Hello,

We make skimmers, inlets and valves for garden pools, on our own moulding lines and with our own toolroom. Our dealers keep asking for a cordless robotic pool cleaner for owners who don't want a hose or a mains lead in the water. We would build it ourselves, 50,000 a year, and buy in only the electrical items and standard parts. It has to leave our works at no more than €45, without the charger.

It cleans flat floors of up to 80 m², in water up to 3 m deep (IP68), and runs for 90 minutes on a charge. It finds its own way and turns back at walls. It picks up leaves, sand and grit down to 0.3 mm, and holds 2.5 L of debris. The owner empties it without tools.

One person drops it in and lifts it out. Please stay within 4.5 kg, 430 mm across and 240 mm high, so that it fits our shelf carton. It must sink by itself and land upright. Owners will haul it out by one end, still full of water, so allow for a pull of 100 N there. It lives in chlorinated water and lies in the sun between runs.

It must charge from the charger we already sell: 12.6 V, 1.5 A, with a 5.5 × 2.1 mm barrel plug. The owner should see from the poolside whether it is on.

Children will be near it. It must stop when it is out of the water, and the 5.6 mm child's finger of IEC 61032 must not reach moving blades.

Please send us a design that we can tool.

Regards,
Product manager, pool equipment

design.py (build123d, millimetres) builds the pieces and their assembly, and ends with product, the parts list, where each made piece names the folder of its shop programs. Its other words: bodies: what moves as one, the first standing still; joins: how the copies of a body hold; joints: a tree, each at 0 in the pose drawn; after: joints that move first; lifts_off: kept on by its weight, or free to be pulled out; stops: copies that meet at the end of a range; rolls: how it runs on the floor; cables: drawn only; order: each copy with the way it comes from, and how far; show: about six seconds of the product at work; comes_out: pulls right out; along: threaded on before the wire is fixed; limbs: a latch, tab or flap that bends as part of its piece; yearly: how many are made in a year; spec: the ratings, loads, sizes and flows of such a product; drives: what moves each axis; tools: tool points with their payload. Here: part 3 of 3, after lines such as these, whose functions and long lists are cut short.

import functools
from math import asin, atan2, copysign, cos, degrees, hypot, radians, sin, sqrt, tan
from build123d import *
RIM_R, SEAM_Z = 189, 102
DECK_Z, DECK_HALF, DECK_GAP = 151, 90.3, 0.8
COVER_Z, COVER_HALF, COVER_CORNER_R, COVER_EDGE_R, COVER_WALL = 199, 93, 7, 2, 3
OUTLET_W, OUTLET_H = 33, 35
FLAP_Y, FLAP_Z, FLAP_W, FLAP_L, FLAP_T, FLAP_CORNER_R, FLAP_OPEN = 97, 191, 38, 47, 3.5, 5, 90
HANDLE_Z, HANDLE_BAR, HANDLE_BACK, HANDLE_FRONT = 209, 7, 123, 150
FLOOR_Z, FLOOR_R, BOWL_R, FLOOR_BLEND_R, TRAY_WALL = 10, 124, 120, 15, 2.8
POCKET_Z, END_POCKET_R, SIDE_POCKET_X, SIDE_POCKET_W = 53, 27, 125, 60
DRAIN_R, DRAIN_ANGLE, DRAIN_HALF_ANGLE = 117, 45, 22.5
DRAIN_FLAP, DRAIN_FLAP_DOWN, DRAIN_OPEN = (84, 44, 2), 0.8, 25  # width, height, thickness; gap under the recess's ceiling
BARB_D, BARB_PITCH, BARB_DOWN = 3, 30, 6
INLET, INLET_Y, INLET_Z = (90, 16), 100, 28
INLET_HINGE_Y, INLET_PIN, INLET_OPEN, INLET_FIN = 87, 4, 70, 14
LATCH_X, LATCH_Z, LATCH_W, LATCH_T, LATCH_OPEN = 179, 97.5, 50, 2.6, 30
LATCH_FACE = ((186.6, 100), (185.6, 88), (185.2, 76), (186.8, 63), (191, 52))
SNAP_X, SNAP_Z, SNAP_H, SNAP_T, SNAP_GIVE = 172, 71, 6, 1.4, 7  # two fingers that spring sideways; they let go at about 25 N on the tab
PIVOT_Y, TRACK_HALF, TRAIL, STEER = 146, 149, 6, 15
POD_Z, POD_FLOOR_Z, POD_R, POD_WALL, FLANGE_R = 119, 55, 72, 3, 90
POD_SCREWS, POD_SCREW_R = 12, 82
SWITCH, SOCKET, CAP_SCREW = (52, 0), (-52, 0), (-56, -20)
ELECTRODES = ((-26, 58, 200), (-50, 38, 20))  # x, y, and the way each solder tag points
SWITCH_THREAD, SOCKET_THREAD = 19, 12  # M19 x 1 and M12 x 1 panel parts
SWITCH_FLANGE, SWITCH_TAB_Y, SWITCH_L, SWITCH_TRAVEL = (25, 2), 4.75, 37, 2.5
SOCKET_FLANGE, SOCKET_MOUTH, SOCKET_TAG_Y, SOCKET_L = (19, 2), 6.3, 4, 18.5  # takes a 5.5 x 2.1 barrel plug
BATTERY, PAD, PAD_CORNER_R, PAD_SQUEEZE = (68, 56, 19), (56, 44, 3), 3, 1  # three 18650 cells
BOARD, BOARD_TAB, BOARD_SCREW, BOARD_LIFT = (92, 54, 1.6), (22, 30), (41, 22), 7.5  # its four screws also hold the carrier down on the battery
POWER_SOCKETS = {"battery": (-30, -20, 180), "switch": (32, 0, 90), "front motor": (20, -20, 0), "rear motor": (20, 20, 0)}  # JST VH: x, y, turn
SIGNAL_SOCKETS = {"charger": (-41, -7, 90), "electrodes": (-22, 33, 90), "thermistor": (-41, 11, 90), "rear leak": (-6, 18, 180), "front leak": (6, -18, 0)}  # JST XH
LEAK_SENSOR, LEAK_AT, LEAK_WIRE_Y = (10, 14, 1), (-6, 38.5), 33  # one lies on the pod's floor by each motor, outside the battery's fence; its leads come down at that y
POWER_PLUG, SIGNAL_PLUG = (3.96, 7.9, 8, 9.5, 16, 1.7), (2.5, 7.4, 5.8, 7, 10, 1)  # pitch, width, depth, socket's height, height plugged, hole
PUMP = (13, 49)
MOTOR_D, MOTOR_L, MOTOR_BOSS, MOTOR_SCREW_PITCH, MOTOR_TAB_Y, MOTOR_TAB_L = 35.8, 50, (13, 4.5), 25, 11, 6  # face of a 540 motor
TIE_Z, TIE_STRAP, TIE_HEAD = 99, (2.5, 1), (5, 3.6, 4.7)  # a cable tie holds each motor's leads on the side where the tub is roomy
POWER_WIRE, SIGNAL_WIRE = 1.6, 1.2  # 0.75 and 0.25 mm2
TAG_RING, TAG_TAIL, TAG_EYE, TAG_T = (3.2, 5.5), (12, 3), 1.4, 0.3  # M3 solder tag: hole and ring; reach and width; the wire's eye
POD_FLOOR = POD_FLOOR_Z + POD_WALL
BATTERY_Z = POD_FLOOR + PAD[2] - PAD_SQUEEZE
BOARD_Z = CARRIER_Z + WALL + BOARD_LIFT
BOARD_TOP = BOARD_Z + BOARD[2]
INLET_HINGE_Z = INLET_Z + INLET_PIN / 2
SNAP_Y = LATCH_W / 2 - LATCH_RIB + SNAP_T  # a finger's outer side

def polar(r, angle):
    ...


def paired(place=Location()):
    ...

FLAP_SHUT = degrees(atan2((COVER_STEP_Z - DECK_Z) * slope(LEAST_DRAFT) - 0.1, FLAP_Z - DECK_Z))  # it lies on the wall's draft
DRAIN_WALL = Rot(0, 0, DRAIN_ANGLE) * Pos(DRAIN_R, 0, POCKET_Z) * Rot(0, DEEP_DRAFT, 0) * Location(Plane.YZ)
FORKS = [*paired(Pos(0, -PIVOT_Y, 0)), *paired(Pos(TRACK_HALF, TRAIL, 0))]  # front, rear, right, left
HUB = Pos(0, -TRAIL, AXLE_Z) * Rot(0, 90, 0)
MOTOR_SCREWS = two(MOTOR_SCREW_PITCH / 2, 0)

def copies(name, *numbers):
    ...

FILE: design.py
def every(name, count):
    return copies(name, *range(1, count + 1))


def made(name, material, finish, **more):
    return {name: {"folder": name.lower().replace(" ", "_"), "material": material, "finish": finish, **more}}


def bought(names, what, material="stainless steel 316", finish="stainless steel", **more):
    return {name: {"bought": what, "material": material, "finish": finish, **more} for name in names.split(", ")}


def thread(male, d, pitch, z0, z1, x=0):
    return {"male": male, "d": d, "pitch": pitch, "from": [x, 0, z0], "to": [x, 0, z1]}


def put(names, way, travel, **more):
    return {"put": [names] if isinstance(names, str) else names, "from": way, "travel": travel, **more}


def hinge(name, on, at, axis, **more):
    return {"name": name, "type": "hinge", "on": on, "moves": name, "at": list(at), "axis": list(axis), **more}


def lead(sockets, name, pin, colour, route):
    """One wire from a plug's pin, up and along the route: (point, direction) pairs."""
    plug, d = (POWER_PLUG, POWER_WIRE) if sockets is POWER_SOCKETS else (SIGNAL_PLUG, SIGNAL_WIRE)
    x, y, turn = sockets[name]
    dx, dy = polar((pin - 1.5) * plug[0], turn)
    start = ((x + dx, y + dy, BOARD_TOP + plug[4]), ABOVE)
    return {"d": d, "finish": f"{colour} plastic", "through": [["upper half", list(at), list(way)] for at, way in (start, *route)]}


ABOVE, BELOW, RIGHT, LEFT, REAR, FRONT = [0, 0, 1], [0, 0, -1], [1, 0, 0], [-1, 0, 0], [0, 1, 0], [0, -1, 0]
OVER_Z, LOW_OVER_Z = BOARD_TOP + POWER_PLUG[4] + 6.5, BOARD_TOP + SIGNAL_PLUG[4] + 5  # where the leads arch over
TERMINAL_Z, PACK_Z, PACK_END = POD_Z - MOTOR_L - MOTOR_TAB_L + 1.5, BATTERY_Z + BATTERY[2] / 2 + 1, -BATTERY[0] / 2


def motor_lead(name, end, pin, colour):
    """Up the can under the tie, then a service loop over the board: 150 mm are free, so it is plugged in while the lid stands on edge beside the tub."""
    can, y, tab_y = end * PUMP[0] + (MOTOR_D + POWER_WIRE) / 2, end * PUMP[1] + (pin - 1.5) * POWER_WIRE, end * PUMP[1] + (2 * pin - 3) * MOTOR_TAB_Y
    lane, out = (pin - 1.5) * 1.2 * POWER_WIRE, [0, end, 0]
    loop = [((POWER_SOCKETS[name][0] - 10, end * (21 + lane), OVER_Z), LEFT), ((-8, end * (21 + lane), OVER_Z), LEFT), ((-17 - lane, end * 12, OVER_Z), [0, -end, 0]),
            ((-8, end * (3 - lane), OVER_Z), RIGHT), ((20, end * (3 - lane), OVER_Z), RIGHT), ((29 + lane, end * 14, OVER_Z), out)]
    return lead(POWER_SOCKETS, name, pin, colour, [*loop, ((can + 2, y - end * 10, OVER_Z - 1), out), ((can, y, TIE_Z + 4), BELOW), ((can, y, TERMINAL_Z + 7), BELOW),
                                                  ((can - 9, tab_y, TERMINAL_Z), LEFT), ((end * PUMP[0] + 1.8, tab_y, TERMINAL_Z), LEFT)])


def pack_lead(sockets, name, pin, colour, y, over, z):
    x = -BOARD[0] / 2 - 4
    return lead(sockets, name, pin, colour, [((x + 5.5, y, over), LEFT), ((x, y, over - 7), BELOW), ((x, y, z + 7), BELOW), ((x + 7, y, z), RIGHT), ((PACK_END, y, z), RIGHT)])


def electrode_lead(pin, colour):
    x, y, turn = ELECTRODES[2 - pin]
    dx, dy = polar(TAG_TAIL[0] - TAG_TAIL[1] / 2, turn)
    start = SIGNAL_SOCKETS["electrodes"]
    return lead(SIGNAL_SOCKETS, "electrodes", pin, colour, [((start[0] - 6, start[1] + (pin - 1.5) * 3, LOW_OVER_Z), LEFT), ((min(x + dx, -37), y + dy, BOARD_Z), BELOW), ((x + dx, y + dy, POD_FLOOR + TAG_T), BELOW)])


def leak_lead(name, end, pin):
    """Over the board's edge and straight down to the sensor, beside the motor."""
    x, y, turn = SIGNAL_SOCKETS[name]
    x += polar((pin - 1.5) * SIGNAL_PLUG[0], turn)[0]
    return lead(SIGNAL_SOCKETS, name, pin, "blue", [((x, y + end * 6, LOW_OVER_Z), [0, end, 0]), ((x, end * LEAK_WIRE_Y, BOARD_Z), BELOW), ((x, end * LEAK_WIRE_Y, POD_FLOOR + LEAK_SENSOR[2]), BELOW)])


WHEELS = ["front wheel", "rear wheel", "right wheel", "left wheel"]
BLACK, GREY = "#1c1c1d plastic", "#5e5f61 plastic"
MOTOR = "brushed DC motor 545, 12 V 24 W, 4000 rpm at 0.04 N m, 30 mm stainless shaft with flat and clip groove, with 220 mm leads"
SWITCH_UNIT = "sealed push button 19 mm, flange 25, latching, 10 A, IP68"
SOCKET_UNIT = "sealed DC socket 5.5 x 2.1, M12, flange 19, 24 V 3 A, IP68"
DRAIN_OUT = [*polar(1, DRAIN_ANGLE), 0]
SNAP_ROOT = LATCH_FACE[2][0] - LATCH_T - 0.2
SNAPS = [(f"{hand} snap {k}", f"Latch-{n}", side, edge) for n, hand, side in ((1, "right", 1), (2, "left", -1)) for k, edge in ((1, 1), (2, -1))]


def snaps(angle, hand=""):
    """The latches' fingers, bent so far as they ride over the tray's ribs."""
    return {name: angle for name, *_ in SNAPS if name.startswith(hand)}


def wheel_set(n):
    side = RIGHT if n % 2 else LEFT
    return {"group": WHEELS[n - 1], "steps": [{"put": [f"Fork-{n}"]}, put(f"Wheel-{n}", BELOW, 40), put(f"Axle-{n}", side, 50)]}


product = {
    "name": "Cordless robotic pool cleaner",
    "yearly": 50000,
    "pieces": {
        **made("Upper shell", "ASA", GREY),
        **made("Handle frame", "ASA", BLACK),
        **made("Top cover", "ASA", "#2e2e30 plastic"),
        **made("Outlet flap", "acetal (POM)", "#2e2e30 plastic"),
        **made("Light pipe", "PC", "#62e04a plastic"),
        **made("Hood", "ABS", BLACK),
        **made("Latch", "acetal (POM)", "#2e2e30 plastic"),
        **made("Tray", "ASA", BLACK),
        **made("Fork", "acetal (POM)", BLACK),
        **made("Wheel", "PP", BLACK),
        **made("Axle", "acetal (POM)", BLACK),
        **made("Inlet flap", "acetal (POM)", GREY),
        **made("Drain flap", "silicone", "black rubber"),
        **made("Drain screen", "fabric", "white fabric"),
        **made("Ballast plate", "mild steel S235", "zinc steel"),
        **made("Ballast cover", "ASA", BLACK),
        **made("Brush back", "ABS", BLACK),
        **made("Brush", "TPE", "black rubber"),
        **made("Filter frame", "PP", "#e6e6e2 plastic"),
        **made("Filter mesh", "fabric", "white fabric"),
        **made("Pod seal", "foam", "black rubber"),
        **made("Pod tub", "PC-ABS", "#3a4450 plastic"),
        **made("Pod lid", "PC-ABS", "#3a4450 plastic"),
        **made("Pod window", "PC", "clear"),
        **made("Propeller", "PP-GF30", "#2e2e30 plastic"),
        **made("Shroud", "ABS", BLACK),
        **made("Board carrier", "ABS V0", "#e6e6e2 plastic"),
        **made("Battery pad", "foam", "black rubber"),
        **made("Control board", "FR4", "green"),
        **made("Port cap", "silicone", "red rubber"),
        **bought("Brush screw, Rail screw, Cover screw, Hood screw, Lid screw, Cap screw", "TAPPING 2.9x9.5"),
        **bought("Handle screw, Board screw", "TAPPING 2.9x13"),
        **bought("Fork screw, Keeper screw", "TAPPING 3.5x9.5"),
        **bought("Pod screw", "TAPPING 3.5x13"),
        **bought("Motor screw", "flange pan screw DIN 967 M3 x 6, A4, with thread-locking patch", threads=[thread(True, 3, 0.5, 0, -6)]),
        **bought("Water electrode", "flange pan screw DIN 967 M3 x 8, A4", threads=[thread(True, 3, 0.5, 0, -8)]),
        **bought("Electrode nut", "ISO10511 M3"),
        **bought("Propeller clip", "DIN6799 2.3"),
        **bought("Cap washer", "large washer ISO7093 M3, 9 x 0.8, stainless A4"),
        **bought("Fork washer, Keeper washer", "large washer ISO7093 M4, 12 x 1, stainless A4"),
        **bought("Flap pin", "knurled hinge pin 2 x 12, knurl 2.2 x 6, stainless A4"),
        **bought("Latch pin", "knurled hinge pin 2.5 x 50, knurl 2.7 x 2.5, stainless A4"),
        **bought("Solder tag", "solder tag M3, straight", "brass, tinned", "tinned", grams=0.105),
        **bought("Leak sensor", "leak sensor 10 x 14 x 1, two gold-plated comb tracks, with leads", "FR4", "green"),
        **bought("Pod O-ring", "ORING 148x2.5", "rubber EPDM", "black rubber"),
        **bought("Cable tie", "cable tie 2.5 x 160, nylon, 80 N", "PA6", "white plastic", grams=0.45, flexible=True),
        **bought("Motor screw seal, Electrode seal", "ORING 3.5x1", "rubber EPDM", "black rubber"),
        **bought("Fork O-ring", "ORING 9x2", "rubber EPDM", "black rubber"),
        **bought("Switch gasket", "ORING 19x1.5", "rubber EPDM", "black rubber"),
        **bought("Socket gasket", "ORING 12x1.5", "rubber EPDM", "black rubber"),
        **bought("Shaft seal", "rotary shaft seal 3.17 x 10 x 4, FKM, stainless spring", "rubber FKM", "brown rubber", grams=0.5),
        **bought("Motor", MOTOR, "steel", "zinc steel", grams=175, threads=[thread(False, 3, 0.5, 0, -5, x) for x, _ in MOTOR_SCREWS]),
        **bought("Motor shaft", MOTOR, grams=2),
        **bought("Battery", "lithium-ion pack 3S 18650, 11.1 V 3.5 Ah, with protection board and thermistor", "lithium-ion cells in a sleeve", "blue plastic", grams=160),
        **bought("Switch", SWITCH_UNIT, grams=22, threads=[thread(True, SWITCH_THREAD, 1, 0, -16)]),
        **bought("Switch button", SWITCH_UNIT, grams=3.6),
        **bought("Switch nut", "panel nut M19 x 1", "brass", "nickel", grams=4, threads=[thread(False, SWITCH_THREAD, 1, 0, 3)]),
        **bought("Charging socket", SOCKET_UNIT, "PA6-GF30", "black plastic", grams=3, threads=[thread(True, SOCKET_THREAD, 1, 0, 4.5 - SOCKET_L)]),
        **bought("Socket nut", "panel nut M12 x 1", "brass", "nickel", grams=2, threads=[thread(False, SOCKET_THREAD, 1, 0, 4)]),
        **bought("Power socket", "JST VH board socket, 2 pins, 10 A", "PA6", "white plastic", grams=0.7),
        **bought("Power plug", "JST VH plug, 2 pins, 10 A", "PA6", "white plastic", grams=0.8),
        **bought("Signal socket", "JST XH board socket, 2 pins, 3 A", "PA6", "white plastic", grams=0.3),
        **bought("Signal plug", "JST XH plug, 2 pins, 3 A", "PA6", "white plastic", grams=0.3),
    },

    "bodies": {
        "tray": ["Tray-1"],
        "upper half": [copy for name, count in {
            "Upper shell": 1, "Handle frame": 1, "Rail screw": 4, "Handle screw": 4, "Top cover": 1, "Cover screw": 4, "Hood": 2, "Hood screw": 4, "Light pipe": 1, "Pod window": 1,
            "Pod tub": 1, "Pod lid": 1, "Pod O-ring": 1, "Lid screw": POD_SCREWS, "Pod screw": 4, "Pod seal": 1, "Motor": 2, "Motor screw seal": 4, "Motor screw": 4, "Shaft seal": 4,
            "Shroud": 2, "Cable tie": 2, "Battery pad": 2, "Battery": 1, "Board carrier": 1, "Control board": 1, "Board screw": 4,
            "Power socket": 4, "Power plug": 4, "Signal socket": 5, "Signal plug": 5, "Switch": 1, "Switch gasket": 1, "Switch nut": 1, "Charging socket": 1, "Socket gasket": 1,
            "Socket nut": 1, "Port cap": 1, "Cap washer": 1, "Cap screw": 1, "Water electrode": 2, "Electrode seal": 2, "Solder tag": 2, "Electrode nut": 2, "Leak sensor": 2}.items() for copy in every(name, count)],
        "rear pump": ["Motor shaft-1", "Propeller-1", "Propeller clip-1"],
        "front pump": ["Motor shaft-2", "Propeller-2", "Propeller clip-2"],
        "front flap": ["Outlet flap-1", *copies("Flap pin", 1, 2)],
        "rear flap": ["Outlet flap-2", *copies("Flap pin", 3, 4)],
        "right latch": ["Latch-1", "Latch pin-1"],
        "left latch": ["Latch-2", "Latch pin-2"],
        "power button": ["Switch button-1"],
        "rear inlet": ["Inlet flap-1"],
        "front inlet": ["Inlet flap-2"],
        **{f"{end} fork": [f"{name}-{n}" for name in ("Fork", "Axle", "Fork O-ring", "Fork washer", "Fork screw")] for n, end in ((1, "front"), (2, "rear"))},
        **{name: [f"Wheel-{n}"] for n, name in enumerate(WHEELS, 1)},
    },
    "joins": [
        *[[f"Propeller-{n}", f"Motor shaft-{n}", "press"] for n in (1, 2)],  # a light push: the flat drives it, and shoulder and clip hold it
        *[[f"Propeller clip-{n}", f"Motor shaft-{n}", "snap"] for n in (1, 2)],
        *[[f"Flap pin-{n}", f"Outlet flap-{(n + 1) // 2}", "press"] for n in (1, 2, 3, 4)],
        *[[f"Latch pin-{n}", f"Latch-{n}", "press"] for n in (1, 2)],
        *[[seal, "Pod lid-1", "press"] for seal in every("Shaft seal", 4)],
        *[[f"Axle-{n}", f"Fork-{n}", "snap"] for n in (1, 2, 3, 4)],
        *[[flap, "Tray-1", "snap"] for flap in every("Drain flap", 2)],
        *[[screen, "Tray-1", "glue"] for screen in every("Drain screen", 2)],
        *[[cover, "Tray-1", "weld"] for cover in every("Ballast cover", 2)],  # ultrasonic, tight all round
        ["Pod window-1", "Pod lid-1", "weld"],  # ultrasonic, tight all round
        *[[f"Cable tie-{n}", f"Motor-{n}", "tie"] for n in (1, 2)],
        *[[f"Brush-{n}", f"Brush back-{n}", "overmould"] for n in (1, 2)],
        ["Filter mesh-1", "Filter frame-1", "weld"],  # a hot die melts every rib into the weave, and the flow presses the mesh against them
        ["Filter frame-1", "Tray-1", "rests"],  # and the latched shell clamps it
        ["Pod seal-1", "Pod tub-1", "glue"],
        ["Battery pad-1", "Pod tub-1", "glue"],
        ["Battery pad-2", "Battery-1", "glue"],
        *[[sensor, "Pod tub-1", "glue"] for sensor in every("Leak sensor", 2)],
        ["Port cap-1", "Charging socket-1", "press"],
        *[[socket, "Control board-1", "solder"] for socket in (*every("Power socket", 4), *every("Signal socket", 5))],
        *[[f"{kind} plug-{n}", f"{kind} socket-{n}", "press"] for kind, count in (("Power", 4), ("Signal", 5)) for n in range(1, count + 1)],  # each plug also locks by a ramp
    ],
    "joints": [
        # With the latches open, only its weight keeps the upper half on.
        {"name": "lift off", "type": "slide", "on": "tray", "moves": "upper half", "at": [0, 0, SEAM_Z], "axis": ABOVE, "range": [0, 90], "lifts_off": True, "comes_out": True,
         "after": {"right latch": LATCH_OPEN, "left latch": LATCH_OPEN}},
        hinge("rear pump", "upper half", (*PUMP, POD_Z), BELOW),
        hinge("front pump", "upper half", (-PUMP[0], -PUMP[1], POD_Z), BELOW),
        hinge("front flap", "upper half", (0, -FLAP_Y, FLAP_Z), RIGHT, range=[0, FLAP_OPEN - FLAP_SHUT], holds_by="posed"),
        hinge("rear flap", "upper half", (0, FLAP_Y, FLAP_Z), RIGHT, range=[0, FLAP_OPEN - FLAP_SHUT], holds_by="load"),
        hinge("right latch", "upper half", (LATCH_X, 0, LATCH_Z), FRONT, range=[0, LATCH_OPEN], holds_by="hand", after=snaps(SNAP_GIVE, "right")),
        hinge("left latch", "upper half", (-LATCH_X, 0, LATCH_Z), REAR, range=[0, LATCH_OPEN], holds_by="hand", after=snaps(SNAP_GIVE, "left")),
        {"name": "power button", "type": "slide", "on": "upper half", "moves": "power button", "at": [*SWITCH, POD_FLOOR_Z], "axis": ABOVE, "range": [0, SWITCH_TRAVEL]},
        hinge("rear inlet", "tray", (0, INLET_HINGE_Y, INLET_HINGE_Z), RIGHT, range=[0, INLET_OPEN], holds_by="load"),
        hinge("front inlet", "tray", (0, -INLET_HINGE_Y, INLET_HINGE_Z), LEFT, range=[0, INLET_OPEN], holds_by="load"),
        # Set by hand. The jet loads the leading wheel, which bends the run: to a radius of 4.4 m at 2 degrees, of 0.6 m at the stop.
        hinge("front fork", "tray", (0, -PIVOT_Y, POCKET_Z), ABOVE, range=[-STEER, STEER], holds_by=["Fork O-ring-1", "Tray-1"]),
        hinge("rear fork", "tray", (0, PIVOT_Y, POCKET_Z), ABOVE, range=[-STEER, STEER], holds_by=["Fork O-ring-2", "Tray-1"]),
        *[hinge(name, on, (at * HUB).position, RIGHT) for name, on, at in zip(WHEELS, ("front fork", "rear fork", "tray", "tray"), FORKS)],
    ],
    "limbs": [
        *[{"name": f"{end} drain", "of": f"Drain flap-{n}", "box": [[-DRAIN_FLAP[0], -2 * DRAIN_FLAP[1], -0.1], [DRAIN_FLAP[0], -2 * BARB_DOWN, 2 * DRAIN_FLAP[2]]],
           "at": list((wall * Pos(0, -2 * BARB_DOWN, DRAIN_FLAP[2] / 2)).position), "axis": list(-Plane(wall).x_dir), "range": [0, DRAIN_OPEN]}
          for n, end, wall in zip((1, 2), ("rear", "front"), paired(DRAIN_WALL))],
        *[{"name": name, "of": latch, "box": [[SNAP_X - 1, edge * SNAP_Y - 2 * SNAP_T, SNAP_Z - SNAP_H], [SNAP_ROOT, edge * SNAP_Y + 2 * SNAP_T, SNAP_Z + SNAP_H]],
           "at": [side * SNAP_ROOT, side * edge * (SNAP_Y - SNAP_T / 2), SNAP_Z], "axis": [0, 0, edge], "range": [0, SNAP_GIVE]} for name, latch, side, edge in SNAPS],
    ],
    "stops": [
        *[{"joint": f"{end} flap", "at": at, "between": [f"Outlet flap-{n}", "Top cover-1"]} for n, end in ((1, "front"), (2, "rear")) for at in (0, FLAP_OPEN - FLAP_SHUT)],
        *[{"joint": f"{end} inlet", "at": at, "between": [f"Inlet flap-{n}", "Tray-1"]} for n, end in ((1, "rear"), (2, "front")) for at in (0, INLET_OPEN)],
        *[{"joint": f"{end} fork", "at": at, "between": [f"Fork-{n}", "Tray-1"]} for n, end in ((1, "front"), (2, "rear")) for at in (-STEER, STEER)],
        *[{"joint": f"{side} latch", "at": at, "between": [f"Latch-{n}", "Upper shell-1"]} for n, side in ((1, "right"), (2, "left")) for at in (0, LATCH_OPEN)],
    ],
    "rolls": {"along": REAR, "wheels": [[name, f"Wheel-{n}"] for n, name in enumerate(WHEELS, 1)]},
    "drives": [{"joint": f"{end} pump", "by": [f"Motor-{n}", f"Motor shaft-{n}"], "rated": 0.04, "peak": 0.12, "speed": 24000} for n, end in ((1, "rear"), (2, "front"))],
    "tools": [{"on": "Tray-1", "at": [0, 0, POCKET_Z], "payload_kg": 2.5}],  # 2.5 L of wet debris
    # Rails. Battery: 3S lithium-ion pack, 11.1 V, 2.2 A running, with its own cut-out; it reaches the board by the battery leads, then the fuse.
    # Drive rail: the battery's, through the switch leads and the latching switch, which cuts both motors and the controller.
    # Logic: 3.3 V, 20 mA, from the board's regulator, which the drive rail and the charger each feed through a diode: the controller is awake on charge with the switch off.
    # Charger: 12.6 V, 1.5 A, from the socket by the charger leads, through a 2.5 A fuse and a MOSFET pair to the battery. The controller closes the pair only
    # from 0 to 45 C and on a charger under 13 V, which it reads each second with the pair open. The light blinks on charge, and is steady when the pack is full.
    # Front and rear motor: each has a MOSFET, flyback diode and shunt on the board, and its own pair of leads. They run in turn; the controller ramps them up, limits them to 6.5 A, and lowers their power as the pack ages, so that a charge still lasts 90 minutes.
    # An accelerometer on the board feels the bump at a wall and changes the pumps over; a timer does so if none comes.
    # Water electrodes and pack thermistor: each pair of leads goes to an input of the controller, the electrodes' past a TVS diode and through a resistor. The light sits on the board.
    # Leak sensors: each pair of leads goes to an input of the controller. If either is wet, the controller keeps both pumps off and the charger's MOSFET pair open.
    "cables": [
        *[wire for pin, colour in ((1, "red"), (2, "black")) for wire in (
            motor_lead("front motor", -1, pin, colour),
            motor_lead("rear motor", 1, pin, colour),
            pack_lead(POWER_SOCKETS, "battery", pin, colour, -10 - 2 * pin, OVER_Z, PACK_Z),
            lead(POWER_SOCKETS, "switch", pin, "red", [((SWITCH[0] - 10, (2 * pin - 3) * 3, OVER_Z + 1), RIGHT), ((SWITCH[0], (2 * pin - 3) * SWITCH_TAB_Y, OVER_Z - 9), BELOW), ((SWITCH[0], (2 * pin - 3) * SWITCH_TAB_Y, POD_FLOOR_Z + SWITCH_L), BELOW)]),
            lead(SIGNAL_SOCKETS, "charger", pin, colour, [((SOCKET[0] + 5, 3 * pin - 10, LOW_OVER_Z + 1), LEFT), ((SOCKET[0], (2 * pin - 3) * SOCKET_TAG_Y, BOARD_Z), BELOW), ((SOCKET[0], (2 * pin - 3) * SOCKET_TAG_Y, POD_FLOOR_Z + SOCKET_L), BELOW)]),
            pack_lead(SIGNAL_SOCKETS, "thermistor", pin, "yellow", SIGNAL_SOCKETS["thermistor"][1] + (pin - 1.5) * SIGNAL_PLUG[0], LOW_OVER_Z, PACK_Z + 3),
            electrode_lead(pin, "white"),
            leak_lead("rear leak", 1, pin),
            leak_lead("front leak", -1, pin))],
    ],
    "order": [
        {"put": ["Tray-1"]},
        put("Drain screen-1", [-v for v in DRAIN_OUT], 1, path=[[-DRAIN_OUT[0], -DRAIN_OUT[1], 0], [0, 0, 100]]),
        put("Drain screen-2", DRAIN_OUT, 1, path=[DRAIN_OUT, [0, 0, 100]]),
        put("Drain flap-1", DRAIN_OUT, 70),
        put("Drain flap-2", [-v for v in DRAIN_OUT], 70),
        put(every("Ballast plate", 2), ABOVE, 100),
        put(every("Ballast cover", 2), ABOVE, 100),
        put(every("Inlet flap", 2), ABOVE, 90),
        put(every("Keeper washer", 4), ABOVE, 90),
        put(every("Keeper screw", 4), ABOVE, 90),
        *[step for n in (1, 2) for step in ({"group": f"brush {n}", "steps": [{"put": [f"Brush back-{n}"]}, put(f"Brush-{n}", BELOW, 10)]}, put(f"@brush {n}", BELOW, 20))],
        put(every("Brush screw", 4), BELOW, 20),
        *[step for n, name in enumerate(WHEELS, 1) for step in (wheel_set(n), put(f"@{name}", BELOW, 60))],
        put(every("Fork O-ring", 2), ABOVE, 60),
        put(every("Fork washer", 4), ABOVE, 60),
        put(every("Fork screw", 4), ABOVE, 60),
        {"group": "filter", "steps": [{"put": ["Filter frame-1"]}, put("Filter mesh-1", BELOW, 30)]},
        put("@filter", ABOVE, 30),
        {"group": "upper half", "steps": [
            {"put": ["Upper shell-1"]},
            {"group": "pod", "steps": [
                {"put": ["Pod tub-1"]},
                put(["Switch gasket-1", "Socket gasket-1", *every("Electrode seal", 2)], BELOW, 20),
                put(["Switch-1", "Switch button-1"], BELOW, 45),
                put(["Charging socket-1", *every("Water electrode", 2)], BELOW, 30),
                put(["Switch nut-1", "Socket nut-1", *every("Solder tag", 2)], ABOVE, 70),
                put(every("Electrode nut", 2), ABOVE, 70),
                put(every("Leak sensor", 2), ABOVE, 70),
                put("Port cap-1", BELOW, 20),
                put("Cap washer-1", BELOW, 20),
                put("Cap screw-1", BELOW, 20),
                put("Battery pad-1", ABOVE, 70),
                put("Battery-1", ABOVE, 70),
                put("Battery pad-2", ABOVE, 50),
                put("Board carrier-1", ABOVE, 50),
                {"group": "board", "steps": [{"put": ["Control board-1"]}, put([*every("Power socket", 4), *every("Signal socket", 5)], ABOVE, 20)]},
                put("@board", ABOVE, 40),
                put(every("Board screw", 4), ABOVE, 40),
                put([*every("Power plug", 2), *every("Signal plug", 5)], ABOVE, 40),
                put("Pod O-ring-1", ABOVE, 20),
                {"group": "pumps", "steps": [
                    {"put": ["Pod lid-1"]},
                    put("Pod window-1", ABOVE, 40),
                    put(copies("Shaft seal", 1, 2), ABOVE, 20),
                    put(copies("Shaft seal", 3, 4), ABOVE, 20),
                    *[put([f"Motor-{n}", f"Motor shaft-{n}"], BELOW, 40) for n in (1, 2)],
                    put(every("Motor screw seal", 4), ABOVE, 30),
                    put(every("Motor screw", 4), ABOVE, 30),
                    put(every("Cable tie", 2), BELOW, 45),
                    put(every("Propeller", 2), ABOVE, 20),
                    put("Propeller clip-1", LEFT, 8),
                    put("Propeller clip-2", RIGHT, 8)]},
                put(copies("Power plug", 3, 4), ABOVE, 40),  # the motors' plugs, while the lid stands on edge beside the open tub
                put("@pumps", ABOVE, 70),
                put(every("Lid screw", POD_SCREWS), ABOVE, 45),  # the pod is now shut, and is leak-tested in a pressure chamber
                put(every("Shroud", 2), ABOVE, 35),
                put("Pod seal-1", BELOW, 70)]},
            put("@pod", BELOW, 70),
            put(every("Pod screw", 4), ABOVE, 75),
            put(every("Hood", 2), ABOVE, 50),
            put(every("Hood screw", 4), ABOVE, 55),
            put("Light pipe-1", ABOVE, 80),
            {"group": "cover", "steps": [{"put": ["Top cover-1"]}, put("Outlet flap-1", FRONT, 20), put("Outlet flap-2", REAR, 20), put(copies("Flap pin", 2, 3), RIGHT, 15), put(copies("Flap pin", 1, 4), LEFT, 15)]},
            put("@cover", ABOVE, 60),
            put(every("Cover screw", 4), BELOW, 150),
            put("Handle frame-1", ABOVE, 45),
            put([*every("Rail screw", 4), *every("Handle screw", 4)], BELOW, 150),
            put("Latch-1", RIGHT, 20),
            put("Latch-2", LEFT, 20),
            put("Latch pin-1", FRONT, 60),
            put("Latch pin-2", REAR, 60)]},
        put("@upper half", ABOVE, 90),  # the ledges' roofs swing both latches out on the way, and they are pressed shut after it
    ],
    "show": [
        {"move": {"front fork": STEER, "rear fork": -STEER, "power button": SWITCH_TRAVEL}, "seconds": 0.4},
        {"light": True, "move": {"front fork": 2, "rear fork": 0, "power button": 0, "front inlet": 60, "rear inlet": 60, "front pump": 360}, "seconds": 0.4},
        {"move": {"roll": 300, "front pump": 3600}, "seconds": 1.4, "steady": True},
        {"move": {"front flap": FLAP_OPEN - FLAP_SHUT, "rear flap": FLAP_OPEN - FLAP_SHUT, "rear pump": 360}, "seconds": 0.5},
        {"move": {"roll": 0, "rear pump": 3600}, "seconds": 1.4, "steady": True},
        {"move": {"rear flap": 0, "front inlet": 0, "rear inlet": 0, "front drain": DRAIN_OPEN, "rear drain": DRAIN_OPEN, **snaps(SNAP_GIVE)}, "seconds": 0.4},
        {"move": {"front drain": 0, "rear drain": 0, "right latch": LATCH_OPEN, "left latch": LATCH_OPEN}, "seconds": 0.4},
        {"move": {"lift off": 90, **snaps(0)}, "seconds": 1.2},
    ],
    "spec": {
        "size": [382, 2 * RIM_R, HANDLE_Z], "grams": 3800, "volts": 11.1, "watts": 24, "ip": 68, "run_hours": 1.5,
        "flows": [{"of": "water", "bar": 0.06, "in": [0, way * INLET_Y, FLOOR_Z + 2], "out": [0, -way * (COVER_HALF + 10), DECK_Z + OUTLET_H / 2], "open": valves, "bore": 6}
                  for way, valves in ((1, {"rear inlet": INLET_OPEN}), (-1, {"front inlet": INLET_OPEN, "front flap": FLAP_OPEN - FLAP_SHUT, "rear flap": FLAP_OPEN - FLAP_SHUT}))],
        "loads": [{"on": "Handle frame-1", "newtons": 100, "way": ABOVE, "at": [0, -(HANDLE_BACK + HANDLE_FRONT) / 2, HANDLE_Z - HANDLE_BAR]},  # lifted out full of water
                  {"in": "Pod tub-1", "bar": 0.3}],  # 3 m of water, which presses from outside
    },
}
